We load and unload a row of work stations by hand, and the lifting wears people out.
We want a three-axis Cartesian pick-and-place robot that stands on the floor beside the row.

1. We need one machine this year, built to order and at work this season. It should be mid-priced: sound, with no money spent on show.
2. Workpieces weigh up to 5 kg. Each has a 4 mm plate with a 68 x 17 mm slot to hold it by.
3. The stations span 3.3 m and are open on top. Pick-up points lie 0.6 to 1.6 m from the robot's centre line and 0.7 to 1.7 m above the floor.
4. Each slide runs at 1 m/s. Taught places are found again within 1 mm.
5. The part also turns about the line of reach, at 180 degrees/s: 150 degrees one way from level and 30 the other.
6. The outer end carries two light round tools with 32 mm shanks and their own nuts. It reports whether a workpiece stands at either one.
7. Our other tools have ISO 9409-1-80-6-M8 faces and must fit.
8. The floor strip is 5.2 x 1.1 m, under a 3.2 m ceiling. A wall stands 1.5 m behind the centre line. The concrete is uneven by 10 mm and may be drilled.
9. Our lifting gear takes 500 kg.
10. If power or air fails, neither arm nor workpiece may fall.
11. Our cabinet stands apart. It supplies 230 V three-phase from servo drives, 24 V and air at 6 bar. The robot must unplug from it in one place.
12. The hall is dry and fenced. The frame is wiped down often and must never need repainting.
13. The builder is a small machine shop with turning, milling, grinding, welding, sheet-metal work, routing and printing. It has regular suppliers for castings, mouldings, heat treatment, plating and automation parts.

The designer's answer:

**What the row of stations asks for**

The hardest case is a 5 kg part held 1.6 m out while the machine stops from 1 m/s. I estimate 220 kg travelling along the row, 100 kg moving with the lift (counterweight included) and 32 kg moving with the reach. At 1 m/s these carry 110, 50 and 16 J. The limits must leave room to brake before the buffers.

**A column on a bed, not a gantry**

A gantry would need a second runway beyond the stations, with legs on the far side of the row. A column on a low bed keeps everything on one side. X runs along the bed, Z up the column and Y across the row.

For the reach, a beam long enough to bring its carriage to 1.6 m would end about 1.8 m out at all times and sweep over every station. I stop the beam assembly at 0.93 m and let a slim frame of two bars do the rest. Withdrawn, its tips still stand 1.1 m out.

**Belts on all three slides**

A 32 mm ball screw with a 28 mm core, 3.7 m long, whirls at about 400 rpm. At 40 mm lead, 1 m/s needs 1,500 rpm. Toothed belts have no such limit. X and Z pulleys move 200 mm a turn behind 10:1 gearboxes, Y 100 mm behind 5:1, so 3,000 rpm gives 1 m/s on each.

X has a 750 W motor: 0.93 x 2.4 N m x 10 / 31.8 mm = 700 N, or 3.2 m/s². Its 1,900 N peak puts 60 N m on a coupling that holds 90. If that force acted 1.5 m above the rails, blocks 310 mm apart would each see 4.6 kN, plus 0.5 kN of weight and 0.9 kN from the outstretched arm, against 17.8 kN.

Y has 400 W and 370 N, or 11.6 m/s². Bracket, tool and part, 28 kg at 335 mm from the beam, put about 640 N on each block across the 72 mm gauge. The tool's overhang adds about 400 N, and a hard Z stop doubles both. The blocks are rated at 11.4 kN.

**Lifting without leaning on the motor**

The lifted parts weigh about 65 kg, or 640 N. A 750 W drive gives 700 N continuously, so almost nothing would be left for moving. A steel counterweight, 120 x 120 x 305 mm and about 35 kg, hangs inside the mast on a strap over a 250 mm wheel. The motor then carries about 290 N. Its brake holds 3.2 N m x 10 / 31.8 mm = 1,000 N, enough even if the strap breaks.

**The bed and its long beam**

Five trestles of 50 mm stainless tube stand 1,140 mm apart. Stainless costs more than mild steel but needs no paint, and thin-walled tube keeps the weight down. The X beam is a 200 x 100 mm aluminium stock profile in two 2,150 mm lengths, which fit the shop's router. The rails bridge the joint. Shim packs bring nine seats into one plane, and lever clamps hold the beam without screws through it.

Jack screws take up the floor. Friction does not hold a hard stop: 375 kg x 9.81 x 0.3 is 1,100 N against 1,900 N. The outer feet therefore have 14 mm holes for M12 resin anchors.

**Turning the part**

The part hangs about 0.3 m from the roll axis, so it needs 15 N m; the hand adds a little. A 200 W motor with a 40:1 gearbox gives 24 N m, and 44 N m at peak. Its brake holds 60 N m at the output.

The gearbox shaft should not carry the long tool. About 120 N m of overhang, and 250 N m in a hard Z stop at 10 m/s², goes into a crossed roller bearing: 2 x 250 N m / 66 mm is 7.6 kN, plus 0.3 kN of radial load, against 22.3 kN static. The flange on it has the ISO face.

**Two bars and a hand that spreads**

The two tools and their sensors call for two tips, so the frame has two 30 mm slotted bars, 214 mm apart. The slots take the leads and the bridge that carries the hand. The near bar takes 87 % of the part's weight: 43 N at 1,027 mm on 46,000 mm⁴ bends it about 5 mm. With the joints and twist I expect about 7 mm. Thicker bars would sag less but load every axis behind them.

The gripper's toes measure 66 x 16 mm when together and enter the 68 x 17 mm slot, helped by 2 mm chamfers. They spread, and their grooves close round the plate at the slot's ends, so the part stays held any way up. Each jaw pushes with 125 N. A Y stop at 480 N / 32 kg = 15 m/s² asks 75 N of a 5 kg part.

**Made once**

Patterns and moulds would cost time and money for single pieces. Everything is sawn, laser-cut, folded, milled, turned or welded from stock. Carriages, cheeks and hoods are milled 6061. Shafts are C45 with ground journals. Motors, gearboxes, couplings, rails, belts, bearings, gripper, chains and switches are bought.

**Stopping at the ends**

Inductive switches trip 67, 61 and 44 mm before the X, Z and Y buffers. At peak force X stops in 110 J / 1,900 N = 58 mm, Z in 50 J / 1,010 N = 50 mm with gravity against it, and Y in 33 mm. That leaves the X drive 9 ms to react; if it is slower, the buffers take the rest. If torque is lost, X arrives with all its 110 J. Rubber buffers would take that, but with about 12 kN, far more than the drive's peak. Acting 1.5 m above the rails, that is 12 kN x 1.5 m / 0.31 m / 2 = 29 kN on each block, against 17.8 kN, and the column could break loose. X and Y therefore have hydraulic shock absorbers with 50 mm of stroke, two at each end: 80 J each for X and 40 J each for Y. They stop from 1 m/s at about 10 m/s², or 2.2 kN on X, which puts 5.3 kN on each block. They screw into the end plates, and their bodies lie over the pulley heads. X has travel to spare for their stroke, and the Y beam is made long enough for it. Z keeps rubber, 46 J each for its 50 J. But that gives only 12 mm, so a full-speed hit means at least 42 m/s². The tool's overhang would then grow to about 630 N m, or 20 kN on the roll bearing on average and more at the peak, against 22.3 kN. Z therefore needs a longer stroke too, which isn't in the model yet.

**Cables and hoses**

One modular connector at the bed's end takes power, signals and air. The lines run through a duct, the X chain, a post, the Z chain and the Y chain. Tool leads and hoses unplug on both sides of the roll axis, with a slack loop between.

A valve keeps the fingers spread without current. A pilot-operated check valve at the gripper does so without air.

**Assembly and service**

The bed is welded and levelled, then the beam is shimmed and clamped. Each slide is built with its belt, and drives go on from outside. The mast is shimmed plumb and takes the Z slide. The counterweight hangs on a hoist until both strap ends are clamped. Arm, roll drive, tool and chains follow. Four foot screws free a slide's gearbox and motor together; on Z the brake goes with them, so the carriage is propped first.

**Check against the brief**

- Quantity and season: one machine, with no tooling to wait for; delivery is not yet scheduled. Price: not costed.
- Travel: met, 3.61 m between switches, against 3.3 m.
- Reach: met, 0.41 to 1.80 m, against 0.6 to 1.6 m. Height: met, 0.59 to 1.91 m at the fingers' soles, against 0.7 to 1.7 m.
- Payload, slide speeds and roll speed: met by calculation, for a part whose weight is centred near the fingers. Roll: met, 180 and 40 degrees from level, against 150 and 30.
- Repeatability of 1 mm: to be tested. The sag means that places must be taught under load.
- Slot: met in size, but with only 0.5 mm to spare on each long side, so entry is to be tested together with repeatability. Round tools and ISO face: met, with 32 mm eyes and six M8 threads on an 80 mm circle. Sensing: to be tested with real workpieces, since the sensors look out about 0.1 m short of the tools; if they miss, they need brackets out to the eyes.
- Floor strip: met, 4.70 x 0.96 m of 5.2 x 1.1 m. Height: met, 2.87 m of 3.2 m. Space behind: met, 1.27 m to the chain's loop, of 1.5 m.
- Uneven floor: met by the jack screws, which run out the full 10 mm with their nuts still fully engaged.
- Mass: 375 kg by estimate. Added up from the pieces' sizes it could reach 435 kg, still under 500; to be weighed.
- Failure of power or air: holding forces are sufficient at rest, 1,000 N against 640 N on Z and 60 N m against about 15 N m on the roll axis. In motion, X and Y have no brakes and may run into their shock absorbers. Z may reach its rubber before its brake has stopped it, so the longer stroke must be settled before release. Rubber would stop Y within 9 mm, at 56 m/s² or more, and ask 280 N of a 5 kg part against 125 N a jaw. The shock absorber asks 5 kg x 10 m/s² = 50 N; whether the fingers then keep a 5 kg part, and the clamps the X beam, is to be tested.
- Supplies, single connector and unpainted frame: met, with 230 V motors, a 24 V valve, a 6 bar gripper, one inlet and bare stainless steel.

The weak spots are the sagging bars, the tips that never withdraw over the bed, open rails that suit only a clean hall, and a bed that must not run at full force until it is anchored. The buyer has still to say whether the stations leave the tips room to pass, and whether the air is free of dust and chips; if not, the rails need covers.

design.py (build123d, millimetres) builds the pieces and their assembly, and ends with product, the parts list, where each made piece names the folder of its shop programs. Its other words: bodies: what moves as one, the first standing still; joins: how the copies of a body hold; joints: a tree, each at 0 in the pose drawn; stops: copies that meet at the end of a range; loops: pins that close a linkage; couples: gears, screws, belts and cables; cables: drawn only; order: each copy with the way it comes from, and how far; show: about six seconds of the product at work; slings: cloth or cord fast to two bodies; carries: the load of its use; yearly: how many are made in a year; spec: the ratings, loads, sizes and flows of such a product; drives: what moves each axis; tools: tool points with their payload. Part 1 of 4:

FILE: design.py
"""Floor-standing Cartesian pick-and-place robot: three belt slides, a rolling tool frame and a gripper."""

import math
from contextlib import contextmanager
from types import SimpleNamespace as Sizes

from build123d import *


UP, DOWN, RIGHT, LEFT, BACK, FRONT = (0, 0, 1), (0, 0, -1), (1, 0, 0), (-1, 0, 0), (0, 1, 0), (0, -1, 0)
ORIGIN, BOTH = (0, 0, 0), (-1, 1)

# ---------------------------------------------------------------- standard parts
PITCH = {2.5: 0.45, 3: 0.5, 4: 0.7, 5: 0.8, 6: 1, 8: 1.25, 9.728: 0.907, 10: 1.5, 12: 1.5, 16: 2, 17: 1, 20: 1.5, 25: 1.5}  # 12: cable glands; 17: motor plugs; 20 and 25: shock absorbers
CLEARANCE = {3: 3.4, 4: 4.5, 5: 5.5, 6: 6.6, 8: 9, 10: 11}  # ISO 273, medium
COUNTERBORE = {3: 6.2, 4: 7.5, 5: 9.5, 6: 11, 8: 14}
CAP_HEAD = {2.5: (4.5, 2), 3: (5.5, 2.5), 4: (7, 3), 5: (8.5, 4), 6: (10, 5), 8: (13, 6), 10: (16, 8)}  # ISO 4762: head, key
NUT = {6: (10, 5.2), 8: (13, 4), 16: (24, 14.8)}  # ISO 4032, and ISO 4035 for M8: across flats, height
WASHER = Sizes(bore=8.4, outside=24, thick=2)  # ISO 7093
SUNK_HEAD = 2.24  # ISO 10642 head, in diameters
KEY = {12: (4, 4, 2.5, 1.8), 14: (5, 5, 3, 2.3), 19: (6, 6, 3.5, 2.8), 25: (8, 7, 4, 3.3)}  # DIN 6885 A: width, height, depth in shaft and hub
BEARING = {6001: (12, 28, 8, 17.1), 6004: (20, 42, 12, 27), 6005: (25, 47, 12, 32)}  # bore, outside, width, inner ring
G_1_8 = 9.728
LEAD_IN, PRESS = 0.5, 0.01  # chamfer of seats and shaft ends; interference of the bearing ring that turns against its load
SLIDING, END_FLOAT = 0.01, 0.25  # in the pulley heads the outer rings slide in their seats, and each seat is deeper than its ring
PIN_FLOAT = {3: 0.3, 4: 1, 6: 1}  # of a pair of dowels, the second stands in a slot with this much room towards the first and away from it
EDGE_BREAK = 0.3  # on cut edges that a hand meets
SLOT_6 = Sizes(mouth=6.2, lip=3, deep=9.2, room=11.6, screw=5, nut_l=17, nut_w=10.6, nut_t=5, edge=3.2, neck=5.9, rib=0.9, end=6, ball=3)
SLOT_8 = Sizes(mouth=8.2, lip=4.5, deep=12.2, room=14.6, screw=8, nut_l=22, nut_w=13.5, nut_t=6.4, edge=4, neck=7.8, rib=1.2, end=8, ball=3.5)
RAIL_PITCH, RAIL_SCREW_L = 60, 20
RAIL_15 = Sizes(width=15, height=15, waist=11, screw=4, hole=4.5, head=7.5, sink=5.3, top=28, gap=4.3, block_w=34, block_l=61.4, steel_l=39.4,
                along=26, across=26, deep=5, grip=8, kg_m=1.45, grams=180, kn=11.4)
RAIL_20 = Sizes(width=20, height=17.5, waist=14.6, screw=5, hole=6, head=9.5, sink=8.5, top=30, gap=4.6, block_w=44, block_l=77.5, steel_l=50.5,
                along=36, across=32, deep=6, grip=11, kg_m=2.21, grams=300, kn=17.8)
HTD_5M = Sizes(pitch=5, teeth=20, back=1.17, land=0.57, depth=1.95, root=3.5, tip=1.7, rib=1.4, flange=37, g_m_mm=4.1)
HTD_8M = Sizes(pitch=8, teeth=25, back=1.55, land=0.68, depth=3.2, root=5.6, tip=2.8, rib=2.2, flange=70, g_m_mm=6.3)
FRAME_60 = Sizes(square=60, pilot=50, circle=70, shaft=14, shaft_l=30, screw=5, flange=8, screw_l=16)  # servo flanges
FRAME_80 = Sizes(square=80, pilot=70, circle=90, shaft=19, shaft_l=35, screw=6, flange=10, screw_l=20)
SMALL_FACE = Sizes(pilot=40, circle=52, screw=5, engaged=8, shaft=14, shaft_l=35)  # output faces of size 60 and size 90 planetary gearboxes
LARGE_FACE = Sizes(pilot=68, circle=80, screw=6, engaged=10, shaft=22, shaft_l=46)
SMALL_COUPLING = Sizes(d=32, hub=20, star=10, screw=4, screw_l=12, screw_x=10.5, grip=4, holds=17)  # jaw couplings with slit hubs; holds: N m on the shaft
LARGE_COUPLING, SLIT = Sizes(d=56, hub=30, star=18, screw=6, screw_l=20, screw_x=20, grip=7, holds=90), 1.5
CLAMPING_SET = Sizes(outside=26, width=17, screws=20, screw=3, shrink=0.02, swell=0.08, holds=61)  # keyless taper bush for a 14 mm shaft
PILOT_H, SOCKET_H, PLUG_THREAD, PLUG_IN, PLUG_L = 3, 14, 17, 8, 24
M8_PLUG, M12_PLUG = Sizes(m=8, thread=6, d=10, length=30), Sizes(m=12, thread=8, d=15, length=42)  # IEC 61076-2
PLUG_PITCH, PLUG_GAP, FEED_COLLAR = 1, 2, 3
RING = Sizes(bore=35, outside=95, width=15, rollers=66, roller=6, count=8, inner=45, outer=83, screw=4, sink=4.4)  # crossed roller bearing
CIRCLIP = Sizes(groove=44.5, slot=1.85, thick=1.75, wide=4.1, gap=7.1)  # DIN 472, 42
STUD = Sizes(length=12, flange=7.5, flange_t=1, hole=8.2)  # ISO 13918 PT, M6
EARTH_LUG = Sizes(palm=10, thick=1.7, reach=18, barrel=5.5, bore=3.8)  # 6 mm2, M6
GLAND = Sizes(thread=12, thread_l=7, flats=15, height=21, bore=7)

# ---------------------------------------------------------------- bed
TUBE, TUBE_WALL, THIN_WALL, TUBE_R, CAP_T = 50, 2, 1.5, 4, 2
STATIONS, BAY = 5, 1140
BED_L = (STATIONS - 1) * BAY + TUBE
STATION_Y = [TUBE / 2 + k * BAY for k in range(STATIONS)]
CROSSBAR_L, CROSSBAR_Z, MITRE_CAP_L = 956, 70, 70
DECK_Z = CROSSBAR_Z + TUBE
UPRIGHT_X, BED_TOP, STRINGER_H = 135, 365, 30
UPRIGHT_L, TIE_L = BED_TOP - STRINGER_H - DECK_Z, 2 * UPRIGHT_X - TUBE
FOOT_W, FOOT_L, FOOT_T, FOOT_X = 120, 140, 10, 420
JACK_X, JACK_Y, JACK_L = 43, 54, 60
FLOOR_ANCHOR_X, FLOOR_ANCHOR_HOLE = -26, 14  # on site, two M12 resin anchors through each outer foot draw it on its jack screws with 3 kN each
SEATS, SEAT_PITCH, SEAT_L, SEAT_W, SEAT_T, SHIM_T = 8, 590, 280, 44, 8, 2
SEAT_Y = [BED_L / 2 + (k - (SEATS - 1) / 2) * SEAT_PITCH for k in range(SEATS)]
CHAIN_X = -280  # middle of the duct, the post and their chains
DUCT_W, DUCT_H, DUCT_T, DUCT_L, TRAY_H, TRAY_T = 180, 80, 1.2, BAY, 25, 1  # its lengths meet on the crossbars
TRAY_W = DUCT_W - 2 * DUCT_T
STUD_AT, DUCT_SCREW_AT, DUCT_SCREW_Z = (12, DUCT_L - 12), (150, DUCT_L - 150), 16
GROMMET_AT, GROMMET_HOLE, EARTH_X, STUD_SLOT = (110, -65), 16, -24, 11
PANEL_W, PANEL_H, PANEL_T, PANEL_Y = 170, 76, 4, BED_L - 20
CONNECTOR = Sizes(length=140, width=43, cut_l=112, cut_w=35, holes_l=130, holes_w=32, behind=20)  # size 24 B housing

# ---------------------------------------------------------------- the three belt slides
# A slide's own frame: x along the beam from its driven end, y across towards the motor, z up from the beam's back.
COVER_T, COLLAR_L, TAKE_UP, GREASE_DOWN, RIB_FROM, BUFFER_FLOOR, GEARBOX_SCREW_L = 4, 7, 3, 6, 21, 3, 50
ABSORBER_NUT, ABSORBER_HEAD = 8, 5
NOTCH_Z, NOTCH_H, NOTCH_D = 6, 11, 5  # the groove that the beam clamps reach into
CLAMP_L, CLAMP_W, CLAMP_H = 40, 20, 16
CLAMP_HEEL, CLAMP_GAP, BEAM_PIN, BEAM_PIN_OUT = 3.5, 1, 6, 6
SHOULDER_W, SHOULDER_H, SEAT_STOCK = 4, 2.5, 1  # the milled edge that each rail is set against
FLAG_L, FLAG_H, FLAG_T, FLAG_TOE, FLAG_FACE, FLAG_SCREWS = 200, 70, 2, 12, 12, 140
CAM_W, CAM_T, SHORT_CAM_L, CAM_SCREWS = 12, 6, 130, 100
SWITCH_L, SWITCH_H, SWITCH_REACH, SWITCH_GAP, SWITCH_SCREWS, SWITCH_GRIP = 60, 48, 53, 3, 40, 28
SWITCH_HEADS, SWITCH_TRACKS, SWITCH_SOCKET = 44, {-1: 8, 1: 40}, (SWITCH_L / 2, -10, SWITCH_H / 2)  # each head has a track of its own
CHANNEL_W, CHANNEL_D, BLANK_Z = 18, 2.5, 38  # in the front edges of the Z cheeks
TAIL_COVER_L, TAIL_COVER_T, TAIL_COVER_SCREWS = 54, 1.5, [(-37.5, -21), (-37.5, 21), (3, -21), (3, 0), (3, 21)]
SIGHT_HOLE, BELT_SIGHT, BELT_SIGHT_X = 11, 9, -21  # over the couplings; over the Z belt's edges
SLIDE_SPEED, EFFICIENCY = 1000, 0.93
HEAVY = dict(height=100, wall=2.5, port=16, rail=RAIL_20, belt=HTD_8M, axis=66, groove_d=15, side_slots=(40, 75), back_slot=SLOT_8, ports=(22, 72),
             plate_t=15, plate_screw=8, plate_screw_l=25, cheek_screw=6, cheek_screw_l=40, dowel=6, bearing=6005, stub=22, pulley_key=32,
             housing=80, housing_l=60, housing_bore=64, foot_l=128, foot_t=10, foot_screws=(112, 56), coupling=LARGE_COUPLING, hub_gap=10,
             face=LARGE_FACE, frame=FRAME_80, ratio=10, watts=750, torque=2.4,
             grip_l=56, grip_h=36, grip_t=7, grip_screw=6, grip_screw_l=35, pull=8, pull_l=80, stop=6, stop_l=25, stop_y=11, boss_l=24)
LIGHT = dict(height=60, wall=3, port=11, rail=RAIL_15, belt=HTD_5M, axis=42, groove_d=11, side_slots=(30,), back_slot=SLOT_6, ports=(10, 40),
             plate_t=10, plate_screw=5, plate_screw_l=16, cheek_screw=4, cheek_screw_l=30, dowel=4, bearing=6001, stub=10, pulley_key=16,
             housing=56, housing_l=56, housing_bore=40, foot_l=88, foot_t=8, foot_screws=(76, 32), coupling=SMALL_COUPLING, hub_gap=7,
             face=SMALL_FACE, frame=FRAME_60, ratio=5, watts=400, torque=1.27,
             grip_l=35, grip_h=32.5, grip_t=5, grip_screw=3, grip_screw_l=30, pull=5, pull_l=55, stop=3, stop_l=16, stop_y=6, boss_l=20)


def slide(**sizes):
    """A slide's sizes, with those that follow from them."""
    s = Sizes(**sizes)
    s.radius = s.belt.pitch * s.belt.teeth / math.tau
    s.tips = s.radius - s.belt.land - s.belt.depth
    s.cheek_t = (s.head_w - s.hood_w) / 2
    s.pulley_w = s.hood_w - 2 * COLLAR_L
    s.drive_x, s.idler_x = -s.plate_t - s.head_l / 2, s.length + s.plate_t + s.tail_l / 2
    s.loop = 2 * (s.idler_x - s.drive_x) + math.tau * s.radius
    s.under, s.seat = s.height + SHOULDER_H + 0.5, s.height + s.rail.top
    s.block_x = round((s.car_l - s.rail.block_l) / 2 - 2)
    s.boss_x = s.car_l / 2 - s.grip_l - s.pull - s.belt.pitch - 2 * TAKE_UP
    s.grip_z, s.pull_z = s.axis + s.tips, s.under + s.pull
    s.hub_z = s.head_w / 2 + s.housing_l - s.hub_gap - 2 * s.coupling.hub - s.coupling.star
    s.switch_z = s.side_slots[0] + FLAG_FACE + CAM_T + SWITCH_GAP + SWITCH_REACH
    end = s.car_l / 2 + COVER_T + s.buffer.length
    s.range = [end - s.car_x, s.length - end - s.car_x]
    s.gearbox.face, s.gearbox.frame, s.gearbox.ratio = s.face, s.frame, s.ratio
    s.motor.frame, s.motor.watts, s.motor.torque = s.frame, s.watts, s.torque
    return s


# peak: the force that each servo drive is limited to. On X it is what the gearbox bears, on Y what the belt's teeth bear; on Z it keeps the strap taut.
# buffer: rubber on Z, hydraulic shock absorbers on X and Y; two at each end. length is how far one stands out: on Y with its rod out,
# on X with its rod pushed in, since X's range takes in the stroke. joules is what one takes in an emergency stop. At full speed X brings 110 J, Z 50 J and Y 16 J.
# The X beam is butted from two lengths that fit the router's table, and its rails bridge the joint
TRAVEL = slide(name="X", length=4300, lengths=2, width=200, gauge=160, belt_w=50, groove_w=80, back_slots=(), head_l=140, tail_l=140, head_w=166, head_h=135,
               hood_w=70, hood_back=12, edge=12, rounding=0, car_l=392, car_w=230, car_top=158, car_x=745, switch_x=70, flag_side=1, flag_at=155,
               peak=1900, grip_w=76, plate_h=172, buffer=Sizes(rod=8, flats=32, out=25, length=30, stroke=50, joules=80, stud=25, stud_l=120, y=56, z=149),
               gearbox=Sizes(body=100, round=True, body_l=78, adapter=90, adapter_l=30, grams=3600),
               motor=Sizes(body_l=140, cap=60, cap_l=34, ribs=1, brake=0, grams=2700), **HEAVY)
LIFT = slide(name="Z", length=1780, lengths=1, width=160, gauge=114, belt_w=30, groove_w=60, back_slots=(-55, 55), head_l=150, tail_l=86, head_w=160, head_h=120,
             hood_w=54, hood_back=25, edge=9, rounding=10, car_l=272, car_w=176, car_top=150, car_x=1160, switch_x=0, flag_side=-1, flag_at=105,
             peak=1300, grip_w=56, plate_h=130, buffer=Sizes(d=28, base=21, length=26, stroke=12, joules=46, stud=6, stud_l=10, y=29, z=118),
             gearbox=Sizes(body=80, round=False, body_l=66, adapter=84, adapter_l=30, grams=3000),
             motor=Sizes(body_l=122, cap=60, cap_l=32, ribs=5, brake=3.2, grams=3100), **HEAVY)
REACH = slide(name="Y", length=1870, lengths=1, width=100, gauge=72, belt_w=16, groove_w=38, back_slots=(0,), head_l=90, tail_l=56, head_w=94, head_h=78,
              hood_w=36, hood_back=10, edge=7.5, rounding=0, car_l=252, car_w=114, car_top=102, car_x=250, switch_x=0, flag_side=1, flag_at=155,
              peak=480, grip_w=30, plate_h=110, buffer=Sizes(rod=6, flats=27, out=13, length=68, stroke=50, joules=40, stud=20, stud_l=120, y=28, z=91),
              gearbox=Sizes(body=60, round=False, body_l=48, adapter=62, adapter_l=24, grams=1000),
              motor=Sizes(body_l=86, cap=48, cap_l=34, ribs=1, brake=0, grams=1300), **LIGHT)
X_START, X_BACK = TRAVEL.head_l + TRAVEL.plate_t, BED_TOP + SEAT_T + SHIM_T
JOINT_Y, JOINT_PINS = X_START + TRAVEL.length / 2, 24

# ---------------------------------------------------------------- column
COLUMN_Y, COLUMN_FOOT_T = X_START + TRAVEL.car_x, 15
FOOT_SHIM_L, FOOT_SHIM_W, FOOT_SHIM_T = 32, 20, 1
WELD_ROOM = 5  # under the Z slide, for the fillet at the mast's foot
COLUMN_Z = X_BACK + TRAVEL.car_top + FOOT_SHIM_T + COLUMN_FOOT_T
COLUMN_SCREWS = [(x, y) for x in (-186, -40, 40, 186) for y in (-98, 98)]
COLUMN_DOWELS = [(-100, -98), (100, 98)]
MAST_W, MAST_D, MAST_WALL, MAST_R, MAST_FRONT = 150, 200, 3, 6, 820
MAST_Y = MAST_FRONT + MAST_D / 2
Z_START = COLUMN_Z + WELD_ROOM + LIFT.tail_l + LIFT.plate_t + LIFT.length
MAST_TOP = Z_START + LIFT.plate_t + LIFT.head_l
MAST_SCREW_Z, CLIP_Z, CLIP_Y, CLIP_ARM, CLIP_H = range(210, 1800, 390), (400, 1175, 1950), 82, 14, 6.5
DRIVER_HOLE, CLIP_T, CLIP_W = 20, 2, 15
SHACKLE_HOLE, SHACKLE_DOWN = 11, 45
MAST_LID_L, MAST_LID_H, MAST_LID_SCREWS, MAST_LID_SCREW_Z = 100, 30, 90, 16
POST_W, POST_D, POST_T, POST_FRONT, POST_Z, POST_L = 110, 60, 2, 950, 590, 1855
POST_SCREW_Z, NUT_PLATE_T, POST_EARTH_Z, EARTH_LANE = (25, 115, 145), 8, 100, -10
PAD_T, PAD_H, PAD_Z, OUTRIGGER_Z = 10, 150, 10, 660
OUTRIGGER_L = -MAST_W / 2 - (CHAIN_X + POST_W / 2 + PAD_T)
SHELF_L, SHELF_T = 125, 6
WHEEL_D, WHEEL_W, WHEEL_FLANGE, WHEEL_RIM, WHEEL_WEB, HUB_D, HUB_W, WHEEL_H = 250, 58, 3, 10, 12, 80, 90, 130
BEARING_GAP = 28
FORK_GAP, FORK_T, FORK_R, FORK_HEEL, FORK_SCREWS, FORK_HOLE = 100, 12, 38, 115, (-20, 40, 95), (22, -100)
CROWN_T, CROWN_TOE, CROWN_SCREWS = 12, 52, [(x, y) for x in (-14, 14) for y in (-37, 13)]
STRAP_W, STRAP_T = 50, 2.5
STRAP_HEM = 9
STRAP_CLAMP, STRAP_CLAMP_T, STRAP_SCREWS = 80, 10, (64, 56)
ANCHOR_H, ANCHOR_T, ANCHOR_Z, ANCHOR_SCREWS = 115, 8, 75, [(x, y) for x in (-15, 15) for y in (12, 42)]
WHEEL_Y, WHEEL_Z = MAST_FRONT - LIFT.car_top - ANCHOR_T + WHEEL_D / 2, MAST_TOP + CROWN_T + WHEEL_H
WEIGHT, WEIGHT_R, WEIGHT_L, WEIGHT_Z, LUG_H, LUG_T = 120, 3, 305, 1590, 100, 10
GUIDE_T, GUIDE_PLAY, GUIDE_CORNER, GUIDE_SCREWS, HOIST_Y = 10, 2, 30, [(-40, -40), (40, 40)], 45

# ---------------------------------------------------------------- arm
ARM_Z = Z_START - LIFT.car_x
SUPPORT_LEFT, SUPPORT_RIGHT, SUPPORT_H, SUPPORT_T = -370, 245, 144, 15
SUPPORT_SCREWS = [(x, y) for x in (-55, 55) for y in (-42, 0, 42)]
ARM_CLAMP_X = (-183, 0, 183)
ARM_PINS = [(-140, 35), (140, 35)]
Y_START, Y_BACK = -1060, MAST_FRONT - LIFT.car_top - SUPPORT_T
BRACKET_X, BRACKET_Y = Y_START + REACH.car_x, Y_BACK - REACH.car_top
BRACKET_T, BRACKET_L, BRACKET_W, BRACKET_LAP, BRACKET_TIP, BRACKET_SHOULDER, BRACKET_R = 10, 350, 260, 32, 40, 280, 120
BRACKET_SCREWS, WALL_SCREWS = (-118, -93, -60, 60, 93, 118), (35, 125, 215, 330)
WALL_X, WALL_T = 30, 20
LOOP_TRAY = Sizes(length=120, width=90, lip=30, t=4, radius=6, end=130, screws=50, screws_from=110)
LEAD_HOLE, WALL_PORTS_X = (-105, -23), -120
HANGER_X, HANGER_W, HANGER_T, HANGER_R, HANGER_SCREWS = -270, 70, 6, 10, [(-20, -62), (20, -62)]
BOX_X, BOX_L, BOX_H, BOX_D, BOX_WALL, BOX_SCREWS = -472, 185, 150, 76, 4, 150
BOX_FLOOR, VALVE_AT, STRIP_AT, LID_T = 8, (35, 0), (-35, -35), 4
VALVE_H, VALVE_W, VALVE_SCREWS, STRIP_H, STRIP_W, STRIP_SCREWS = 18, 27, [(-8, 9), (8, 9)], 8, 16.5, [(-24, 0), (24, 0)]
VALVE_PORTS = [((-9.5, -VALVE_W / 2, VALVE_H / 2), BACK), ((9.5, -VALVE_W / 2, VALVE_H / 2), BACK), ((0, VALVE_W / 2, VALVE_H / 2), FRONT)]  # outlets and supply, G1/8
FITTING_L = 16
BOX_ENTRIES = {"signal": (-71, 15), "Z switch": (-63, 44), "Y switch": (-47, 15), "near sensor": (-23, 15), "far sensor": (1, 15),
               "spread": (25.5, 17), "release": (49.5, 17), "air": (72, 44)}
BOX_VENT, ARM_CLIP_X = (13, 44), (-745, -775, -930, -960)
BELL_L, BELL_NECK, BELL_BORE, BELL_FOOT, BELL_FOOT_T, BELL_MOUTH, BELL_MOUTH_T = 42, 34, 24, 64, 8, 70, 12
ENCODER = Sizes(body=50, length=48, flange_t=5, circle=60, shaft=6, shaft_l=20, coupling=20, coupling_l=28, coupling_z=6, set_z=7)
TAIL_L, BELL_GRIP = 18, 17  # the Y drive shaft's end for the encoder; the cheek under the bell's screws

# ---------------------------------------------------------------- roll axis and tool
# The tool's own frame: z along the bars from the bearing's face, x across towards the column, y up.
ROLL_OUT, ROLL_ANGLE, ROLL_RANGE = BRACKET_L - REACH.car_w / 2, -20, [-160, 60]
BARREL_D, BARREL_L = 100, 92
BARREL_SPIGOT, BARREL_BORE, BARREL_WEB_Z, BARREL_WEB, BARREL_ROOM, BARREL_CIRCLE = 70, 62, 55, 8, 72, 86
ROLL_GEARBOX = Sizes(body=60, round=True, body_l=66, adapter=60, adapter_l=12, grams=1100, face=SMALL_FACE, frame=FRAME_60, ratio=40)
ROLL_MOTOR = Sizes(body_l=72, cap=62, cap_l=28, ribs=1, brake=1.5, grams=1200, frame=FRAME_60, watts=200, torque=0.64)
ROLL_PEAK, ROLL_SPEED, PAYLOAD = 44, 180, 5  # the servo drive's limits, and kilograms
FLANGE_L, FLANGE_STEP, FLANGE_LAND = 36, 2, 60
FLANGE_SPIGOT_L, FLANGE_CENTRING, FLANGE_GRIP = 32, 8, 14
FLANGE_CIRCLE, FLANGE_PILOT, FLANGE_PILOT_L, FLANGE_PIN = 80, 50, 6, 8  # ISO 9409-1-80-6-M8
ROOT_L, ROOT_W, ROOT_T, ROOT_POCKET, ROOT_SINK = 260, 120, 25, 10, 9
BAR, BAR_X, BAR_R, NEAR_BAR_L, FAR_BAR_L = 30, 107, 3.5, 1620, 1560
BAR_Z = FLANGE_L + ROOT_T - ROOT_POCKET
BAR_CORNER = 10.5  # screws at the root, and a dowel at the tip
EYE_L, EYE_H, EYE_BORE, EYE_AT, EYE_GRIP = 110, 50, 32, 78, 45
SENSOR = Sizes(length=38, width=56, height=28, screws=20, grip=18, back=24, socket=(18, 10))
BRIDGE_Z, BRIDGE_W, BRIDGE_T, BRIDGE_SCREWS, BRIDGE_GRIP = 1088, 40, 16, 22, 9
STEM_X, STEM_D, STEM_L = -80, 20, 193
STEM_PINS, PIN_IN, PIN_OUT = 14.5, 6, 4  # 3 mm dowels clock the hand
GRIPPER = Sizes(length=64, width=36, height=39, neck_l=44, neck_h=21, screws=32, pins=[(-16, -11), (16, 11)], stroke=6, force=125, moment=20,
                guide_z=26, guide_w=26, guide_h=8, jaw_x=7, jaw_l=28, jaw_w=16, jaw_z=40, jaw_screws=20, port=12, port_z=10)
BANJO_L, BANJO_Z = 30, 12
CROSSPIECE_L, CROSSPIECE_T, FINGER_L, FINGER_X, FINGER_T, FINGER_LUG, TOE_L, TOE_H = 60, 8, 69, 17, 8, 7, 22, 16
TOE_GROOVE, TOE_GROOVE_IN, TOE_FLARE, SOLE_CHAMFER, KEY_HOLE = 5.4, 4.5, 1.2, 2, 5.2
ROOT_PORTS_X, LEAD_PORTS, AIR_PORTS = 70, 54, 18  # where the tool's leads and hoses unplug
BUNDLE, HOSE_AT, BAR_CLIP_Z = 0.25, (6, 2.5), (160, 560, 960, 1200, 1440)  # BUNDLE: how the row of lines narrows in the loop

# ---------------------------------------------------------------- drag chains
# A chain's own frame: the fixed pin at the origin, x along the fixed run, z towards the moving run.
LINK, LINK_H, LINK_SIDE, LINK_PIN, LINK_BAR, LINK_PLAY, LINK_BEND = 66, 60, 6, 16, 26, 0.2, 39
END_L, END_BASE, END_T, END_HOLE, END_HOLES = 95, 35, 3, 70, 60
OUTLET_FROM, OUTLET_TO, OUTLET_W, GROMMET_LIP = -32, 17, 92, 1
X_CHAIN = Sizes(name="X", width=160, links=39, pin=(CHAIN_X, 2600, DECK_Z + DUCT_H + LINK_H / 2), along=BACK, inward=UP, end=-1490, sense=1,
                rise=POST_Z - SHELF_T - LINK_H - DECK_Z - DUCT_H, fixed="bed", moving="column", grams=150)  # its upper run is drawn without sag
Z_CHAIN = Sizes(name="Z", width=122, links=18, pin=(CHAIN_X, POST_FRONT - LINK_H / 2, 1665), along=UP, inward=FRONT, end=-365, sense=1,
                rise=POST_FRONT - LINK_H - Y_BACK - SUPPORT_T, fixed="column", moving="lift", grams=135)
Y_CHAIN = Sizes(name="Y", width=100, links=19, pin=(HANGER_X - 65, 470, ARM_Z + (REACH.car_w - LINK_H) / 2 - 200), along=LEFT, inward=UP, end=625, sense=-1,
                rise=200, fixed="lift", moving="arm", grams=125)


# ================================================================ features
def block(x0, x1, y0, y1, z0, z1, mode=Mode.ADD):
    with Locations(((x0 + x1) / 2, (y0 + y1) / 2, (z0 + z1) / 2)):
        Box(abs(x1 - x0), abs(y1 - y0), abs(z1 - z0), mode=mode)


def boss(points, way, d, length, mode=Mode.ADD):
    with Locations(*[Plane(origin=p, z_dir=way) for p in points]):
        Cylinder(d / 2, length, align=(Align.CENTER, Align.CENTER, Align.MIN), mode=mode)


def disc(d, z0, z1, mode=Mode.ADD):
    boss([(0, 0, z0)], UP, d, z1 - z0, mode)


def bore(d, z0, z1):
    disc(d, z0, z1, Mode.SUBTRACT)


def drill(points, way, d, depth):
    boss(points, way, d, depth, Mode.SUBTRACT)


def tap_drill(m):
    return round(m - PITCH[m] + 0.01, 1)


def tap(points, way, m, engaged):
    """Blind threads, with room under the screw's tip for the tap's lead."""
    drill(points, way, m, engaged + math.ceil(3.5 * PITCH[m]))


def counterbore(points, way, m, through, grip):
    drill(points, way, CLEARANCE[m], through)
    drill(points, way, COUNTERBORE[m], through - grip)


def cone(points, way, mouth, d):
    with Locations(*[Plane(origin=p, z_dir=way) for p in points]):
        Cone(mouth / 2, d / 2, (mouth - d) / 2, align=(Align.CENTER, Align.CENTER, Align.MIN), mode=Mode.SUBTRACT)


def countersink(points, way, m, through):
    drill(points, way, CLEARANCE[m], through)
    cone(points, way, SUNK_HEAD * m, CLEARANCE[m])


def seat(point, way, d, depth):
    """A bored seat with its lead-in."""
    drill([point], way, d, depth)
    cone([point], way, d + 2 * LEAD_IN, d)


def locating_holes(pins, way, d, depth):
    """For two dowels: a reamed hole places the piece, and a slot that points at the hole clocks it."""
    hole, slot = [Vector(p) for p in pins]
    drill([hole], way, d, depth)
    with BuildSketch(Plane(origin=slot, x_dir=slot - hole, z_dir=way)) as shape:
        SlotOverall(d + 2 * PIN_FLOAT[d], d)
    extrude(shape.sketch, depth, mode=Mode.SUBTRACT)


def hub_keyway(shaft, z0, z1):
    width, _, _, depth = KEY[shaft]
    block(-width / 2, width / 2, 0, shaft / 2 + depth, z0, z1, Mode.SUBTRACT)


def key_floor(shaft, z):
    """The floor of a keyway on top of a shaft along z."""
    return Plane(origin=(0, shaft / 2 - KEY[shaft][2], z), x_dir=UP, z_dir=BACK)


def key_outline(shaft, z, length):
    with BuildSketch(key_floor(shaft, z)) as outline:
        SlotOverall(length, KEY[shaft][0])
    return outline.sketch


def grid(dx, dy, z=0, x=0, y=0):
    return sorted({(x + i * dx / 2, y + j * dy / 2, z) for i in BOTH for j in BOTH})


def circle(d, z=0, count=4, start=45, x=0):
    turns = [math.radians(start + k * 360 / count) for k in range(count)]
    return [(x + d / 2 * math.cos(t), d / 2 * math.sin(t), z) for t in turns]


def level(points, z, x=0, y=0):
    return [(p[0] + x, p[1] + y, z) for p in points]


def outline(points, plane=Plane.XY, radius=0):
    with BuildSketch(plane) as sketch:
        with BuildLine():
            Polyline(*points, close=True)
        make_face()
        if radius:
            fillet(sketch.vertices(), radius)
    return sketch.sketch


def rectangle(x0, x1, y0, y1, radius, plane=Plane.XY):
    return outline([(x0, y0), (x1, y0), (x1, y1), (x0, y1)], plane, radius)


def square(size, corner, z):
    """A square with its corners cut off."""
    with BuildSketch(Plane.XY.offset(z)) as sketch:
        Rectangle(size, size)
        chamfer(sketch.vertices(), corner)
    return sketch.sketch


def hexagon(flats, z):
    with BuildSketch(Plane.XY.offset(z)) as sketch:
        RegularPolygon(flats / 2, 6, major_radius=False)
    return sketch.sketch


def turned(start, *steps):
    """The half section of a shaft from z = start through steps (diameter, z of its end), with a lead-in at both ends."""
    points, z = [], start
    for d, end in steps:
        points += [(d / 2, z), (d / 2, end)]
        z = end
    first, last = points[0][0], points[-1][0]
    return outline([(0, start), (first - LEAD_IN, start), (first, start + LEAD_IN), *points[1:-1], (last, z - LEAD_IN), (last - LEAD_IN, z), (0, z)], Plane.XZ)


def tube(width, height, wall=TUBE_WALL, radius=TUBE_R):
    with BuildSketch() as section:
        RectangleRounded(width, height, radius)
        RectangleRounded(width - 2 * wall, height - 2 * wall, radius - wall, mode=Mode.SUBTRACT)
    return section.sketch


def folded(y0, y1, height, t, radius, both=True):
    """The section of a sheet that lies on z = 0 and is folded up at y1, or at both edges."""
    with BuildSketch(Plane.YZ) as section:
        wide = (y1 - y0) * (1 if both else 2)
        with Locations((y1 - wide / 2, height)):
            RectangleRounded(wide, 2 * height, radius + t)
            RectangleRounded(wide - 2 * t, 2 * (height - t), radius, mode=Mode.SUBTRACT)
        with Locations((y0, 0)):
            Rectangle(y1 - y0, height, align=Align.MIN, mode=Mode.INTERSECT)
    return section.sketch


def channel_rims(channel):
    """The cut edges of a channel folded along x: along its flanges, and round its ends."""
    *below, top = channel.edges().group_by(Axis.Z)
    return ShapeList([*top.filter_by(Axis.X), *[edge for edges in below for edge in edges.filter_by(Plane.YZ)]])


def t_slot(slot):
    """A T-slot that opens at the origin and runs in along +y."""
    wide = slot.lip + slot.edge + 0.3
    half = [(slot.mouth / 2, 0), (slot.mouth / 2, slot.lip), (slot.room / 2, slot.lip), (slot.room / 2, wide), (slot.mouth / 2 + 0.5, slot.deep)]
    Polygon(*half, *[(-x, y) for x, y in reversed(half)], align=None, mode=Mode.SUBTRACT)


# ================================================================ bed
def make_tube(length, height=TUBE, wall=TUBE_WALL):
    with BuildPart() as piece:
        extrude(tube(TUBE, height, wall), length)
    return piece.part


def make_crossbar():
    with BuildPart() as bar:
        extrude(tube(TUBE, TUBE), CROSSBAR_L / 2, both=True)
        for side in BOTH:
            split(bisect_by=Plane(origin=(0, -TUBE / 2, side * CROSSBAR_L / 2), z_dir=(0, -1, -side)))
    return bar.part


def make_tube_cap(height):
    with BuildPart() as cap:
        extrude(rectangle(-TUBE / 2, TUBE / 2, -height / 2, height / 2, TUBE_R), CAP_T, UP)
    return cap.part


def make_foot_plate():
    with BuildPart() as plate:
        extrude(rectangle(-FOOT_W / 2, FOOT_W / 2, -FOOT_L / 2, FOOT_L / 2, 6), FOOT_T, UP)
        drill([p for x in (0, JACK_X) for p in grid(0, 2 * JACK_Y, x=x)], UP, 16, FOOT_T)  # for the jack screws of a middle or an outer foot
        drill(grid(0, 2 * JACK_Y, x=FLOOR_ANCHOR_X), UP, FLOOR_ANCHOR_HOLE, FOOT_T)
    return plate.part


def make_beam_seat(pinned=False):
    with BuildPart() as plate:
        extrude(rectangle(-SEAT_L / 2, SEAT_L / 2, -SEAT_W / 2, SEAT_W / 2, 2), SEAT_T, UP)
        drill(grid(TRAVEL.width + CLAMP_W, 0), UP, 8, SEAT_T)
        if pinned:
            drill(grid(0, JOINT_PINS), UP, BEAM_PIN, SEAT_T)
    return plate.part


def make_beam_shim():
    # A pack of leaves, made up at each seat until all lie in one plane within 0.05; drawn as one leaf
    half = TRAVEL.width / 2 + CLAMP_W + 2
    with BuildPart() as shim:
        extrude(rectangle(-half, half, -SEAT_W / 2, SEAT_W / 2, 2), SHIM_T, UP)
        drill(grid(TRAVEL.width + CLAMP_W, 0) + grid(0, JOINT_PINS), UP, CLEARANCE[8], SHIM_T)
    return shim.part


def duct_screws(side, z):
    """On the outer wall, where a driver has room."""
    return [(x, side * DUCT_W / 2, z) for x in DUCT_SCREW_AT]


def outlet_window(pin=0, grown=0, z=0):
    return rectangle(pin + OUTLET_FROM - grown, pin + OUTLET_TO + grown, -OUTLET_W / 2 - grown, OUTLET_W / 2 + grown, 5 + grown, Plane.XY.offset(z))


def chain_outlet(pin, t):
    """In a sheet under a drag chain's fixed end: its screw holes, and the window that the cables rise through."""
    drill(grid(0, END_HOLES, x=pin - END_HOLE), UP, CLEARANCE[6], t)
    extrude(outlet_window(pin), t, UP, mode=Mode.SUBTRACT)


def make_duct_tray():
    with BuildPart() as tray:
        extrude(folded(-TRAY_W / 2, TRAY_W / 2, TRAY_H, TRAY_T, TRAY_T), DUCT_L, RIGHT)
        chamfer(channel_rims(tray), EDGE_BREAK)
        with BuildSketch():  # slots take up the welded bed's tolerance; the outer ones pass the earth studs, or drain
            with Locations(*[(x, y) for x in STUD_AT for y in (0, -EARTH_X)]):
                SlotOverall(STUD_SLOT, STUD.hole)
        extrude(amount=TRAY_T, mode=Mode.SUBTRACT)
        drill(duct_screws(1, DUCT_SCREW_Z), FRONT, 2.7, DUCT_W / 2)
    return tray.part


def make_duct_cover(chain=False, grommet=False):
    """Lies on its back here. One carries the X chain's fixed end, one lets out the X motor's cable."""
    with BuildPart() as cover:
        extrude(folded(-DUCT_W / 2, DUCT_W / 2, DUCT_H - 1, DUCT_T, DUCT_T), DUCT_L, RIGHT)
        chamfer(channel_rims(cover), EDGE_BREAK)
        drill(duct_screws(-1, DUCT_H - DUCT_SCREW_Z), BACK, 4.2, DUCT_W / 2)
        if chain:
            chain_outlet(X_CHAIN.pin[1] - STATION_Y[2], DUCT_T)
        if grommet:
            drill([(GROMMET_AT[0], -GROMMET_AT[1], 0)], UP, GROMMET_HOLE, DUCT_T)
    return cover.part


def make_connector_panel():
    c = CONNECTOR
    with BuildPart() as panel:
        extrude(rectangle(-PANEL_W / 2, PANEL_W / 2, -PANEL_H / 2, PANEL_H / 2, 2), PANEL_T, UP)
        extrude(rectangle(-c.cut_l / 2, c.cut_l / 2, -c.cut_w / 2, c.cut_w / 2, 2), PANEL_T, UP, mode=Mode.SUBTRACT)
        drill(grid(c.holes_l, c.holes_w), UP, 4, PANEL_T)
    return panel.part


# ================================================================ slides
def rail_holes(s):
    count = (s.length - 20) // RAIL_PITCH + 1
    return [s.length / 2 + (k - (count - 1) / 2) * RAIL_PITCH for k in range(count)]


def port_holes(s):
    """The beam's screw ports, across and up."""
    return [(side * (s.groove_w + s.port) / 2, z) for side in BOTH for z in s.ports]


def beam_section(s, stock=0):
    """A module maker's stock profile, bought by the metre. As extruded, it has stock on the rails' seats and shoulders."""
    half, web, floor = s.width / 2, s.groove_w / 2, s.height - s.groove_d
    foot = (SLOT_6.deep if s is TRAVEL else NOTCH_D) + s.wall
    with BuildSketch() as chambers:
        with Locations((0, floor / 2)):
            Rectangle(s.groove_w, floor - 2 * s.wall)  # the belt returns through this one
        for side in BOTH:
            with Locations((side * (half + web) / 2, s.height / 2)):
                Rectangle(half - web - 2 * s.wall, s.height - 2 * s.wall)
            with Locations((side * half, s.height)):  # the rib under the rail
                Rectangle(s.width - s.gauge + s.rail.width, 4 * s.rail.screw + 2, mode=Mode.SUBTRACT)
            with Locations((side * half, 0)):
                Rectangle(2 * foot, 2 * (NOTCH_Z + NOTCH_H + s.wall + 2), mode=Mode.SUBTRACT)
            if s is TRAVEL:  # a straight wall behind the side slots carries the column from the rib down to the foot
                with Locations((side * (half - foot + s.wall / 2), s.height / 2)):
                    Rectangle(s.wall, s.height, mode=Mode.SUBTRACT)
            with Locations(*[(side * half, z) for z in s.side_slots]):
                Rectangle(2 * (SLOT_6.deep + s.wall), SLOT_6.room + 2 * s.wall, mode=Mode.SUBTRACT)
        for y in s.back_slots:
            with Locations((y, 0)):
                Rectangle(s.back_slot.room + 2 * s.wall, 2 * (s.back_slot.deep + s.wall), mode=Mode.SUBTRACT)
        with Locations(*port_holes(s)):
            Circle(s.port / 2, mode=Mode.SUBTRACT)
    with BuildSketch(Plane.YZ) as section:
        with Locations((0, s.height / 2)):
            RectangleRounded(s.width, s.height, 2)
        with Locations((0, s.height)):
            Rectangle(s.groove_w, 2 * s.groove_d, mode=Mode.SUBTRACT)
        with Locations(*[(side * half, NOTCH_Z + NOTCH_H / 2) for side in BOTH]):
            Rectangle(2 * NOTCH_D, NOTCH_H, mode=Mode.SUBTRACT)
        with Locations(*[Location((side * half, z), side * 90) for side in BOTH for z in s.side_slots]):
            t_slot(SLOT_6)
        for y in s.back_slots:
            with Locations((y, 0)):
                t_slot(s.back_slot)
        add(chambers.sketch, mode=Mode.SUBTRACT)
        with Locations(*port_holes(s)):
            Circle(tap_drill(s.plate_screw) / 2, mode=Mode.SUBTRACT)
        with Locations(*grid(s.gauge + s.rail.width + SHOULDER_W - stock, 0, y=s.height + SHOULDER_H / 2)):
            Rectangle(SHOULDER_W + stock, SHOULDER_H)
        if stock:
            with Locations(*grid(s.gauge, 0, y=s.height + stock / 2)):
                Rectangle(s.rail.width, stock)
    return section.sketch


def beam_pins(s):
    """The dowels in a beam's back; the first takes the drive's reaction."""
    return {"X": [((s.length - JOINT_PINS) / 2, 0)], "Y": [(x - Y_START, y) for x, y in ARM_PINS], "Z": []}[s.name]


def make_beam(s):
    length = s.length / s.lengths
    with BuildPart() as beam:
        extrude(beam_section(s), length, RIGHT)
        drill([p for x in rail_holes(s) if x < length for p in grid(0, s.gauge, s.height, x)], DOWN, s.rail.screw, 2 * s.rail.screw + 1)
        for x, way in ((0, RIGHT), (s.length, LEFT)):
            if x <= length:
                tap([(x, y, z) for y, z in port_holes(s)], way, s.plate_screw, s.plate_screw_l - plate_grip(s))
        if s is TRAVEL:
            drill(level(beam_pins(s), 0), UP, BEAM_PIN, s.wall)
        if s is REACH:
            locating_holes(level(beam_pins(s), 0), UP, BEAM_PIN, s.wall)
    return beam.part


def make_beam_clamp():
    """A lever: it stands on its heel and on the beam's ledge, with air under the screw, so that two fifths of the screw's force hold the beam."""
    with BuildPart() as clamp:
        extrude(rectangle(-CLAMP_L / 2, CLAMP_L / 2, CLAMP_GAP - NOTCH_D, CLAMP_W, 2), CLAMP_H, UP)
        block(-CLAMP_L, CLAMP_L, -NOTCH_D, CLAMP_GAP, 0, NOTCH_Z, Mode.SUBTRACT)
        block(-CLAMP_L, CLAMP_L, 0, CLAMP_W - CLAMP_HEEL, 0, CLAMP_GAP, Mode.SUBTRACT)
        drill([(0, CLAMP_W / 2, 0)], UP, CLEARANCE[8], CLAMP_H)
    return clamp.part


def plate_grip(s):
    return s.plate_t - s.plate_screw - 1


def buffer_holes(s):
    return grid(2 * s.buffer.y, 0, y=s.buffer.z)


def hood_holes(s):
    return [(0, s.edge, 0), (0, s.head_h - s.edge, 0)]


def make_end_plate(s):
    window = math.ceil(s.radius + s.belt.back + 2)
    with BuildPart() as plate:
        extrude(rectangle(-s.width / 2, s.width / 2, 0, s.plate_h, 4), s.plate_t, UP)
        extrude(rectangle(-s.belt_w / 2 - 3, s.belt_w / 2 + 3, s.axis - window, s.axis + window, 6), s.plate_t, UP, mode=Mode.SUBTRACT)
        counterbore(level(port_holes(s), s.plate_t), DOWN, s.plate_screw, s.plate_t, plate_grip(s))
        counterbore(hood_holes(s), UP, s.plate_screw, s.plate_t, plate_grip(s))
        drill(buffer_holes(s), UP, s.buffer.stud, s.plate_t)
    return plate.part


def cheek_holes(s, length, z):
    return grid(length - 4 * s.cheek_screw, s.head_h - 2 * s.edge, z, y=s.head_h / 2 - s.axis)


def dowel_holes(s, z):
    """Off centre, so that a cheek goes on one way only."""
    return grid(0, s.head_h - 2 * s.edge, z, math.copysign(2 * s.dowel, z), s.head_h / 2 - s.axis)


def make_hood(s, length, crowned=False, covered=False):
    """The middle of a pulley head: it closes round the belt and spaces the cheeks."""
    room, front = s.belt.flange / 2 + 2, s.head_h - s.axis
    with BuildPart() as hood:
        block(-length / 2, length / 2, -s.axis, front, -s.hood_w / 2, s.hood_w / 2)
        extrude(rectangle(-length, max(room, length / 2 - s.hood_back), -room, room, 15), s.hood_w, both=True, mode=Mode.SUBTRACT)
        for side in BOTH:
            tap(cheek_holes(s, length, side * s.hood_w / 2), (0, 0, -side), s.cheek_screw, 2 * s.cheek_screw)
            drill(dowel_holes(s, side * s.hood_w / 2), (0, 0, -side), s.dowel, 10)
        tap([(-length / 2, y - s.axis, 0) for _, y, _ in hood_holes(s)], RIGHT, s.plate_screw, s.plate_screw_l - plate_grip(s))
        if crowned:
            tap([(length / 2, MAST_FRONT - s.axis - WHEEL_Y - y, x) for x, y in CROWN_SCREWS], LEFT, 6, 13)
        if covered:
            tap([(x, front, z) for x, z in TAIL_COVER_SCREWS], FRONT, 4, 7)
            drill([(BELT_SIGHT_X, front, side * s.belt_w / 2) for side in BOTH], FRONT, BELT_SIGHT, front - room)
    return hood.part


def make_tail_cover():
    """Closes the sight holes over the Z idler."""
    top, half = -LIFT.tail_l / 2, LIFT.hood_w / 2
    with BuildPart() as cover:
        extrude(rectangle(top + 0.5, top + TAIL_COVER_L, -half, half, 2), TAIL_COVER_T, UP)
        drill(level(TAIL_COVER_SCREWS, 0), UP, CLEARANCE[4], TAIL_COVER_T)
    return cover.part


def hub_screw(c, z=0):
    """Where the head of a coupling hub's clamp screw bears."""
    return c.screw_x, -c.grip, z + c.hub / 2


def make_cheek(s, length):
    _, outside, width, _ = BEARING[s.bearing]
    with BuildPart() as cheek:
        block(-length / 2, length / 2, -s.axis, s.head_h - s.axis, 0, s.cheek_t)
        if s.rounding:
            fillet(cheek.edges().filter_by(Axis.X).group_by(Axis.Z)[-1].sort_by(Axis.Y)[-1], s.rounding)
        seat(ORIGIN, UP, outside + SLIDING, width + END_FLOAT)
        bore(outside - 5, 0, width + 3)
        bore(11, 0, s.cheek_t)  # for a drift, to push the shaft out
        counterbore(cheek_holes(s, length, s.cheek_t), DOWN, s.cheek_screw, s.cheek_t, s.cheek_screw_l - 2 * s.cheek_screw)
        locating_holes(dowel_holes(s, 0), UP, s.dowel, 10)
    return cheek.part


def make_drive_cheek(s):
    """Houses the coupling's inner hub, and centres the coupling housing."""
    top, hub = s.cheek_t + PILOT_H, s.hub_z - s.hood_w / 2
    x, _, z = hub_screw(s.coupling, hub)
    with BuildPart() as cheek:
        add(make_cheek(s, s.head_l))
        disc(s.housing_bore - 0.04, s.cheek_t, top)
        bore(BEARING[s.bearing][1] - 5, 0, top)
        bore(s.coupling.d + 3, hub - 2, top)
        tap(grid(*s.foot_screws, s.cheek_t), DOWN, s.face.screw, s.face.engaged)
        if z < s.cheek_t:  # the way to the hub's clamp screw
            drill([(x, -s.axis, z)], BACK, COUNTERBORE[s.coupling.screw], s.axis)
    return cheek.part


def make_encoder_cheek():
    s = REACH
    with BuildPart() as cheek:
        add(make_cheek(s, s.head_l))
        disc(s.face.pilot - 0.04, s.cheek_t, s.cheek_t + PILOT_H)
        bore(BEARING[s.bearing][1] - 5, 0, s.cheek_t + PILOT_H)
        counterbore(circle(s.face.circle), UP, s.face.screw, s.cheek_t, BELL_GRIP)
    return cheek.part


def make_top_cheek():
    with BuildPart() as cheek:
        add(make_cheek(LIFT, LIFT.head_l))
        tap([(0, LIFT.head_h - LIFT.axis, BLANK_Z)], FRONT, 4, 8)
    return cheek.part


def make_foot_cheek():
    """A shallow channel carries on the line of the rail."""
    s = LIFT
    with BuildPart() as cheek:
        add(make_cheek(s, s.tail_l))
        with Locations((0, s.head_h - s.axis, (s.gauge - s.hood_w) / 2)):
            Box(s.tail_l, 2 * CHANNEL_D, CHANNEL_W, mode=Mode.SUBTRACT)
    return cheek.part


def make_drive_shaft(s):
    d, _, width, ring = BEARING[s.bearing]
    inner, collar = s.hood_w / 2, math.floor(ring) - 1
    start = [-s.head_w / 2 - TAIL_L, (s.stub, -inner - width - 2)] if s is REACH else [-inner - width]
    with BuildPart() as shaft:
        revolve(turned(*start, (d + PRESS, -inner), (collar, COLLAR_L - inner), (d + PRESS, inner + width + 2), (s.stub, s.hub_z + s.coupling.hub)), Axis.Z)
        extrude(key_outline(d, 0, s.pulley_key), d, mode=Mode.SUBTRACT)
    return shaft.part


def make_spacer(bearing):
    d, _, _, ring = BEARING[bearing]
    with BuildPart() as spacer:
        disc(math.floor(ring) - 1, 0, COLLAR_L)
        bore(d + 0.2, 0, COLLAR_L)
    return spacer.part


def make_idler(s):
    """A plain roller; its flanges keep the belt on track."""
    d, _, width, ring = BEARING[s.bearing]
    inner, collar, tread = s.hood_w / 2, math.floor(ring) - 1, s.belt_w / 2 + 1
    with BuildPart() as idler:
        revolve(turned(-inner - width, (d + PRESS, -inner), (collar, -s.pulley_w / 2), (s.belt.flange, -tread), (round(2 * s.tips, 1), tread),
                       (s.belt.flange, s.pulley_w / 2), (collar, inner), (d + PRESS, inner + width)), Axis.Z)
    return idler.part


def make_coupling_housing(s):
    """Stays on the gearbox; four screws through its foot free the whole drive from outside."""
    half, sight = s.housing / 2, Vector(BACK if s is REACH else RIGHT)
    with BuildPart() as housing:
        extrude(square(s.housing, 4, 0), s.housing_l)
        extrude(rectangle(-s.foot_l / 2, s.foot_l / 2, -half, half, 6), s.foot_t, UP)
        seat(ORIGIN, UP, s.housing_bore, s.housing_l)
        seat((0, 0, s.housing_l), DOWN, s.face.pilot, 2 * PILOT_H)
        counterbore(circle(s.face.circle), UP, s.face.screw, s.housing_l, GEARBOX_SCREW_L - s.face.engaged)
        drill(grid(*s.foot_screws), UP, CLEARANCE[s.face.screw], s.foot_t)
        drill([sight * half + (0, 0, s.housing_l - s.hub_gap - s.coupling.hub + 2)], -sight, SIGHT_HOLE, half)
    return housing.part


def block_holes(s, z):
    return [p for x, y, _ in grid(2 * s.block_x, s.gauge) for p in grid(s.rail.along, s.rail.across, z, x, y)]


def cover_holes(s):
    return grid(s.gauge / 2, 0, y=(s.seat + s.car_top) / 2)

def make_carriage(s):
    half, recess, slab = s.car_l / 2, (s.gauge + s.rail.block_w) / 2 + 1, s.car_top - s.seat
    with BuildPart() as carriage:
        block(-half, half, -s.car_w / 2, s.car_w / 2, s.under, s.car_top)
        block(-half, half, -recess, recess, s.under, s.seat, Mode.SUBTRACT)
        for side in BOTH:  # the bosses that the belt's ends are drawn against
            block(side * (s.boss_x - s.boss_l), side * s.boss_x, -s.stop_y - s.stop, s.stop_y + s.stop, s.under, s.seat)
            for across in BOTH:  # ribs guide the belt clamp, and back the cover where rubber buffers strike it
                block(side * (s.boss_x + RIB_FROM), side * half, across * (s.grip_w / 2 + 0.2), across * (s.gauge - s.rail.block_w - 1) / 2, s.under, s.seat)
            drill([(side * s.boss_x, 0, s.pull_z)], (-side, 0, 0), s.pull, s.boss_l)
            tap([(side * half, y, z) for y, z, _ in cover_holes(s)], (-side, 0, 0), 4, 8)
        counterbore(block_holes(s, s.car_top), DOWN, s.rail.screw, slab, s.rail.grip)
        if s is TRAVEL:
            tap(level(COLUMN_SCREWS, s.car_top), DOWN, 8, 19)
            drill(level(COLUMN_DOWELS, s.car_top), DOWN, 8, 14)
        if s is LIFT:
            drill([(y, x, s.car_top) for x, y in SUPPORT_SCREWS], DOWN, 8, slab)
            drill([(-ANCHOR_Z - y, x, s.car_top) for x, y in ANCHOR_SCREWS], DOWN, 6, slab)
        if s is REACH:
            for side in BOTH:
                tap([(x, side * s.car_w / 2, s.seat + slab / 2) for x in BRACKET_SCREWS], (0, -side, 0), 6, 15)
        else:
            drill(grid(SWITCH_SCREWS, 0, s.switch_z, s.switch_x, s.flag_side * s.car_w / 2), (0, -s.flag_side, 0), 5, s.car_w / 2 - recess)
    return carriage.part


def make_carriage_cover(s):
    with BuildPart() as cover:
        extrude(rectangle(-s.car_w / 2, s.car_w / 2, s.under + 1, s.car_top - 0.5, 1), COVER_T, UP)
        for x in (-s.gauge / 2, s.gauge / 2):
            extrude(rectangle(x - s.rail.width / 2 - 1.5, x + s.rail.width / 2 + 1.5, s.height, s.height + s.rail.height + 1.5, 2), COVER_T, UP, mode=Mode.SUBTRACT)
            extrude(rectangle(x - 3, x + 3, s.height, s.seat - GREASE_DOWN + 3, 2), COVER_T, UP, mode=Mode.SUBTRACT)  # the grease gun's way to the block
        drill(cover_holes(s), UP, CLEARANCE[4], COVER_T)
    return cover.part


def grip_holes(s, z):
    return grid(s.grip_l / 2 + 2, s.belt_w + 2 * s.grip_screw, z)


def stop_holes(s, x):
    """Two below the pull screw and one above it."""
    return grid(0, 2 * s.stop_y, s.under + (s.stop + 1) / 2 - s.grip_z, x) + [(x, 0, s.seat - 5 - s.grip_z)]


def make_belt_plate(s):
    """Its ribs lie between the belt's teeth."""
    with BuildPart() as plate:
        block(-s.grip_l / 2, s.grip_l / 2, -s.grip_w / 2, s.grip_w / 2, -s.grip_t, 0)
        with GridLocations(s.belt.pitch, 0, s.grip_l // s.belt.pitch, 1):
            Box(s.belt.rib, s.belt_w, s.belt.depth, align=(Align.CENTER, Align.CENTER, Align.MIN))
        drill(grip_holes(s, 0), DOWN, s.grip_screw, s.grip_t)
    return plate.part


def make_belt_clamp(s):
    """Presses the belt's end on the ribs, and slides under the carriage. A screw draws it tight on three set screws, which take the belt's moment."""
    half = s.grip_l / 2
    with BuildPart() as clamp:
        block(-half, half, -s.grip_w / 2, s.grip_w / 2, 0, s.grip_h)
        block(-half, half, -s.belt_w / 2 - 0.2, s.belt_w / 2 + 0.2, 0, round(s.belt.back + s.belt.land + s.belt.depth - 0.1, 1), Mode.SUBTRACT)
        counterbore(grip_holes(s, s.grip_h), DOWN, s.grip_screw, s.grip_h, s.grip_screw_l - s.grip_t)
        drill([(half, 0, s.pull_z - s.grip_z)], LEFT, CLEARANCE[s.pull], s.grip_l)
        drill(stop_holes(s, half), LEFT, s.stop, s.grip_l)
        drill(stop_holes(s, half), LEFT, CLEARANCE[s.stop], s.grip_l - 3 * s.stop)
    return clamp.part


def cam_track(slotted, head):
    """How far from the beam a switch's head passes: the X and Y switches stand further out than the Z switch."""
    return SWITCH_TRACKS[head] + (16 if slotted else 8)


def make_flag(slotted):
    """Carries a cam on one of two tracks, and slides in the beam's slot to be set."""
    with BuildPart() as flag:
        extrude(folded(-FLAG_TOE, FLAG_FACE, FLAG_H, FLAG_T, FLAG_T, both=False), FLAG_L / 2, both=True)
        drill(grid(FLAG_SCREWS, 0), UP, CLEARANCE[5], FLAG_T)
        drill([p for head in BOTH for p in grid(CAM_SCREWS, 0, cam_track(slotted, head), y=FLAG_FACE)], FRONT, CLEARANCE[4], FLAG_T)
        if slotted:
            extrude(rectangle(-42, 42, FLAG_H / 2 - 4, FLAG_H / 2 + 10, 2, Plane.XZ), FLAG_FACE, BACK, mode=Mode.SUBTRACT)
    return flag.part


def make_cam(length):
    """Trips one head of the limit switch, a braking distance before the buffers; the flag itself lies beyond the heads' range."""
    with BuildPart() as cam:
        extrude(rectangle(-length / 2, length / 2, -CAM_W / 2, CAM_W / 2, 1), CAM_T, UP)
        drill(grid(CAM_SCREWS, 0), UP, 4, CAM_T)
    return cam.part


# ================================================================ column
def make_column_foot():
    with BuildPart() as foot:
        extrude(rectangle(-TRAVEL.car_l / 2 - COVER_T, TRAVEL.car_l / 2 + COVER_T, -TRAVEL.car_w / 2, TRAVEL.car_w / 2, 3), COLUMN_FOOT_T, UP)
        extrude(rectangle(MAST_Y - COLUMN_Y - 80, MAST_Y - COLUMN_Y + 80, -55, 55, 20), COLUMN_FOOT_T, UP, mode=Mode.SUBTRACT)
        drill(level(COLUMN_SCREWS, 0), UP, CLEARANCE[8], COLUMN_FOOT_T)
        drill(level(COLUMN_DOWELS, 0), UP, 8, COLUMN_FOOT_T)
    return foot.part


def make_foot_shim():
    # A pack of leaves at each screw, made up so that the welded foot stands plumb without straining the carriage; drawn as one leaf
    with BuildPart() as shim:
        extrude(rectangle(-FOOT_SHIM_W / 2, FOOT_SHIM_W / 2, -FOOT_SHIM_L / 2, FOOT_SHIM_L / 2, 2), FOOT_SHIM_T, UP)
        bore(CLEARANCE[8], 0, FOOT_SHIM_T)
    return shim.part


def mast_holes(y):
    return [(x, y, z) for x in LIFT.back_slots for z in MAST_SCREW_Z]


def make_mast():
    """Backs the Z beam and houses the counterweight."""
    with BuildPart() as mast:
        extrude(tube(MAST_W, MAST_D, MAST_WALL, MAST_R), MAST_TOP - COLUMN_Z)
        chamfer(mast.edges().group_by(Axis.Z)[-1], EDGE_BREAK)
        drill(mast_holes(-MAST_D / 2), BACK, CLEARANCE[8], MAST_WALL)
        drill(mast_holes(MAST_D / 2), FRONT, DRIVER_HOLE, MAST_WALL)  # the driver's way to the beam's screws; plugged
        drill([(-MAST_W / 2, 0, MAST_TOP - COLUMN_Z - SHACKLE_DOWN)], RIGHT, SHACKLE_HOLE, MAST_WALL)
    return mast.part


def mast_lid_holes():
    return grid(MAST_LID_SCREWS, 0, 2 * CAP_T + MAST_LID_SCREW_Z, y=CAP_T)


def make_mast_lid():
    """Closes the mast behind the strap; it lies on its back here."""
    with BuildPart() as lid:
        extrude(folded(-MAST_LID_L, CAP_T, MAST_LID_H, CAP_T, CAP_T, both=False), MAST_W / 2, both=True)
        drill(mast_lid_holes(), FRONT, STUD.hole, CAP_T)
    return lid.part


def make_post_pad():
    with BuildPart() as pad:
        extrude(rectangle(PAD_Z, PAD_Z + PAD_H, -POST_D / 2, POST_D / 2, 4), PAD_T, UP)
        drill([(x, 0, 0) for x in POST_SCREW_Z], UP, CLEARANCE[8], PAD_T)
    return pad.part


def make_nut_plate():
    """Clamps the post's thin flange to the pad, right up to its bend."""
    half = POST_D / 2 - 2 * POST_T
    with BuildPart() as plate:
        extrude(rectangle(PAD_Z, PAD_Z + PAD_H, -half, half, 4), NUT_PLATE_T, UP)
        drill([(x, 0, 0) for x in POST_SCREW_Z], UP, 8, NUT_PLATE_T)
    return plate.part


def make_chain_post():
    with BuildPart() as post:
        extrude(folded(-POST_W / 2, POST_W / 2, POST_D, POST_T, POST_T), POST_L, RIGHT)
        chamfer(channel_rims(post).group_by(Axis.X)[-1], EDGE_BREAK)
        drill([(x, POST_W / 2, POST_D / 2) for x in POST_SCREW_Z], FRONT, CLEARANCE[8], POST_T)
        chain_outlet(Z_CHAIN.pin[2] - POST_Z, POST_T)
    return post.part


def make_chain_shelf():
    with BuildPart() as shelf:
        extrude(rectangle(-POST_W / 2, POST_W / 2, 0, SHELF_L, 5), SHELF_T, UP)
        extrude(rectangle(-45, 45, 10, POST_D - 8, 6), SHELF_T, UP, mode=Mode.SUBTRACT)
        drill(grid(END_HOLES, 0, y=X_CHAIN.pin[1] + X_CHAIN.end - END_HOLE - POST_FRONT), UP, 6, SHELF_T)
    return shelf.part


def fork_holes(z):
    return [p for y in FORK_SCREWS for p in grid(FORK_GAP + FORK_T, 0, z, y=y)]
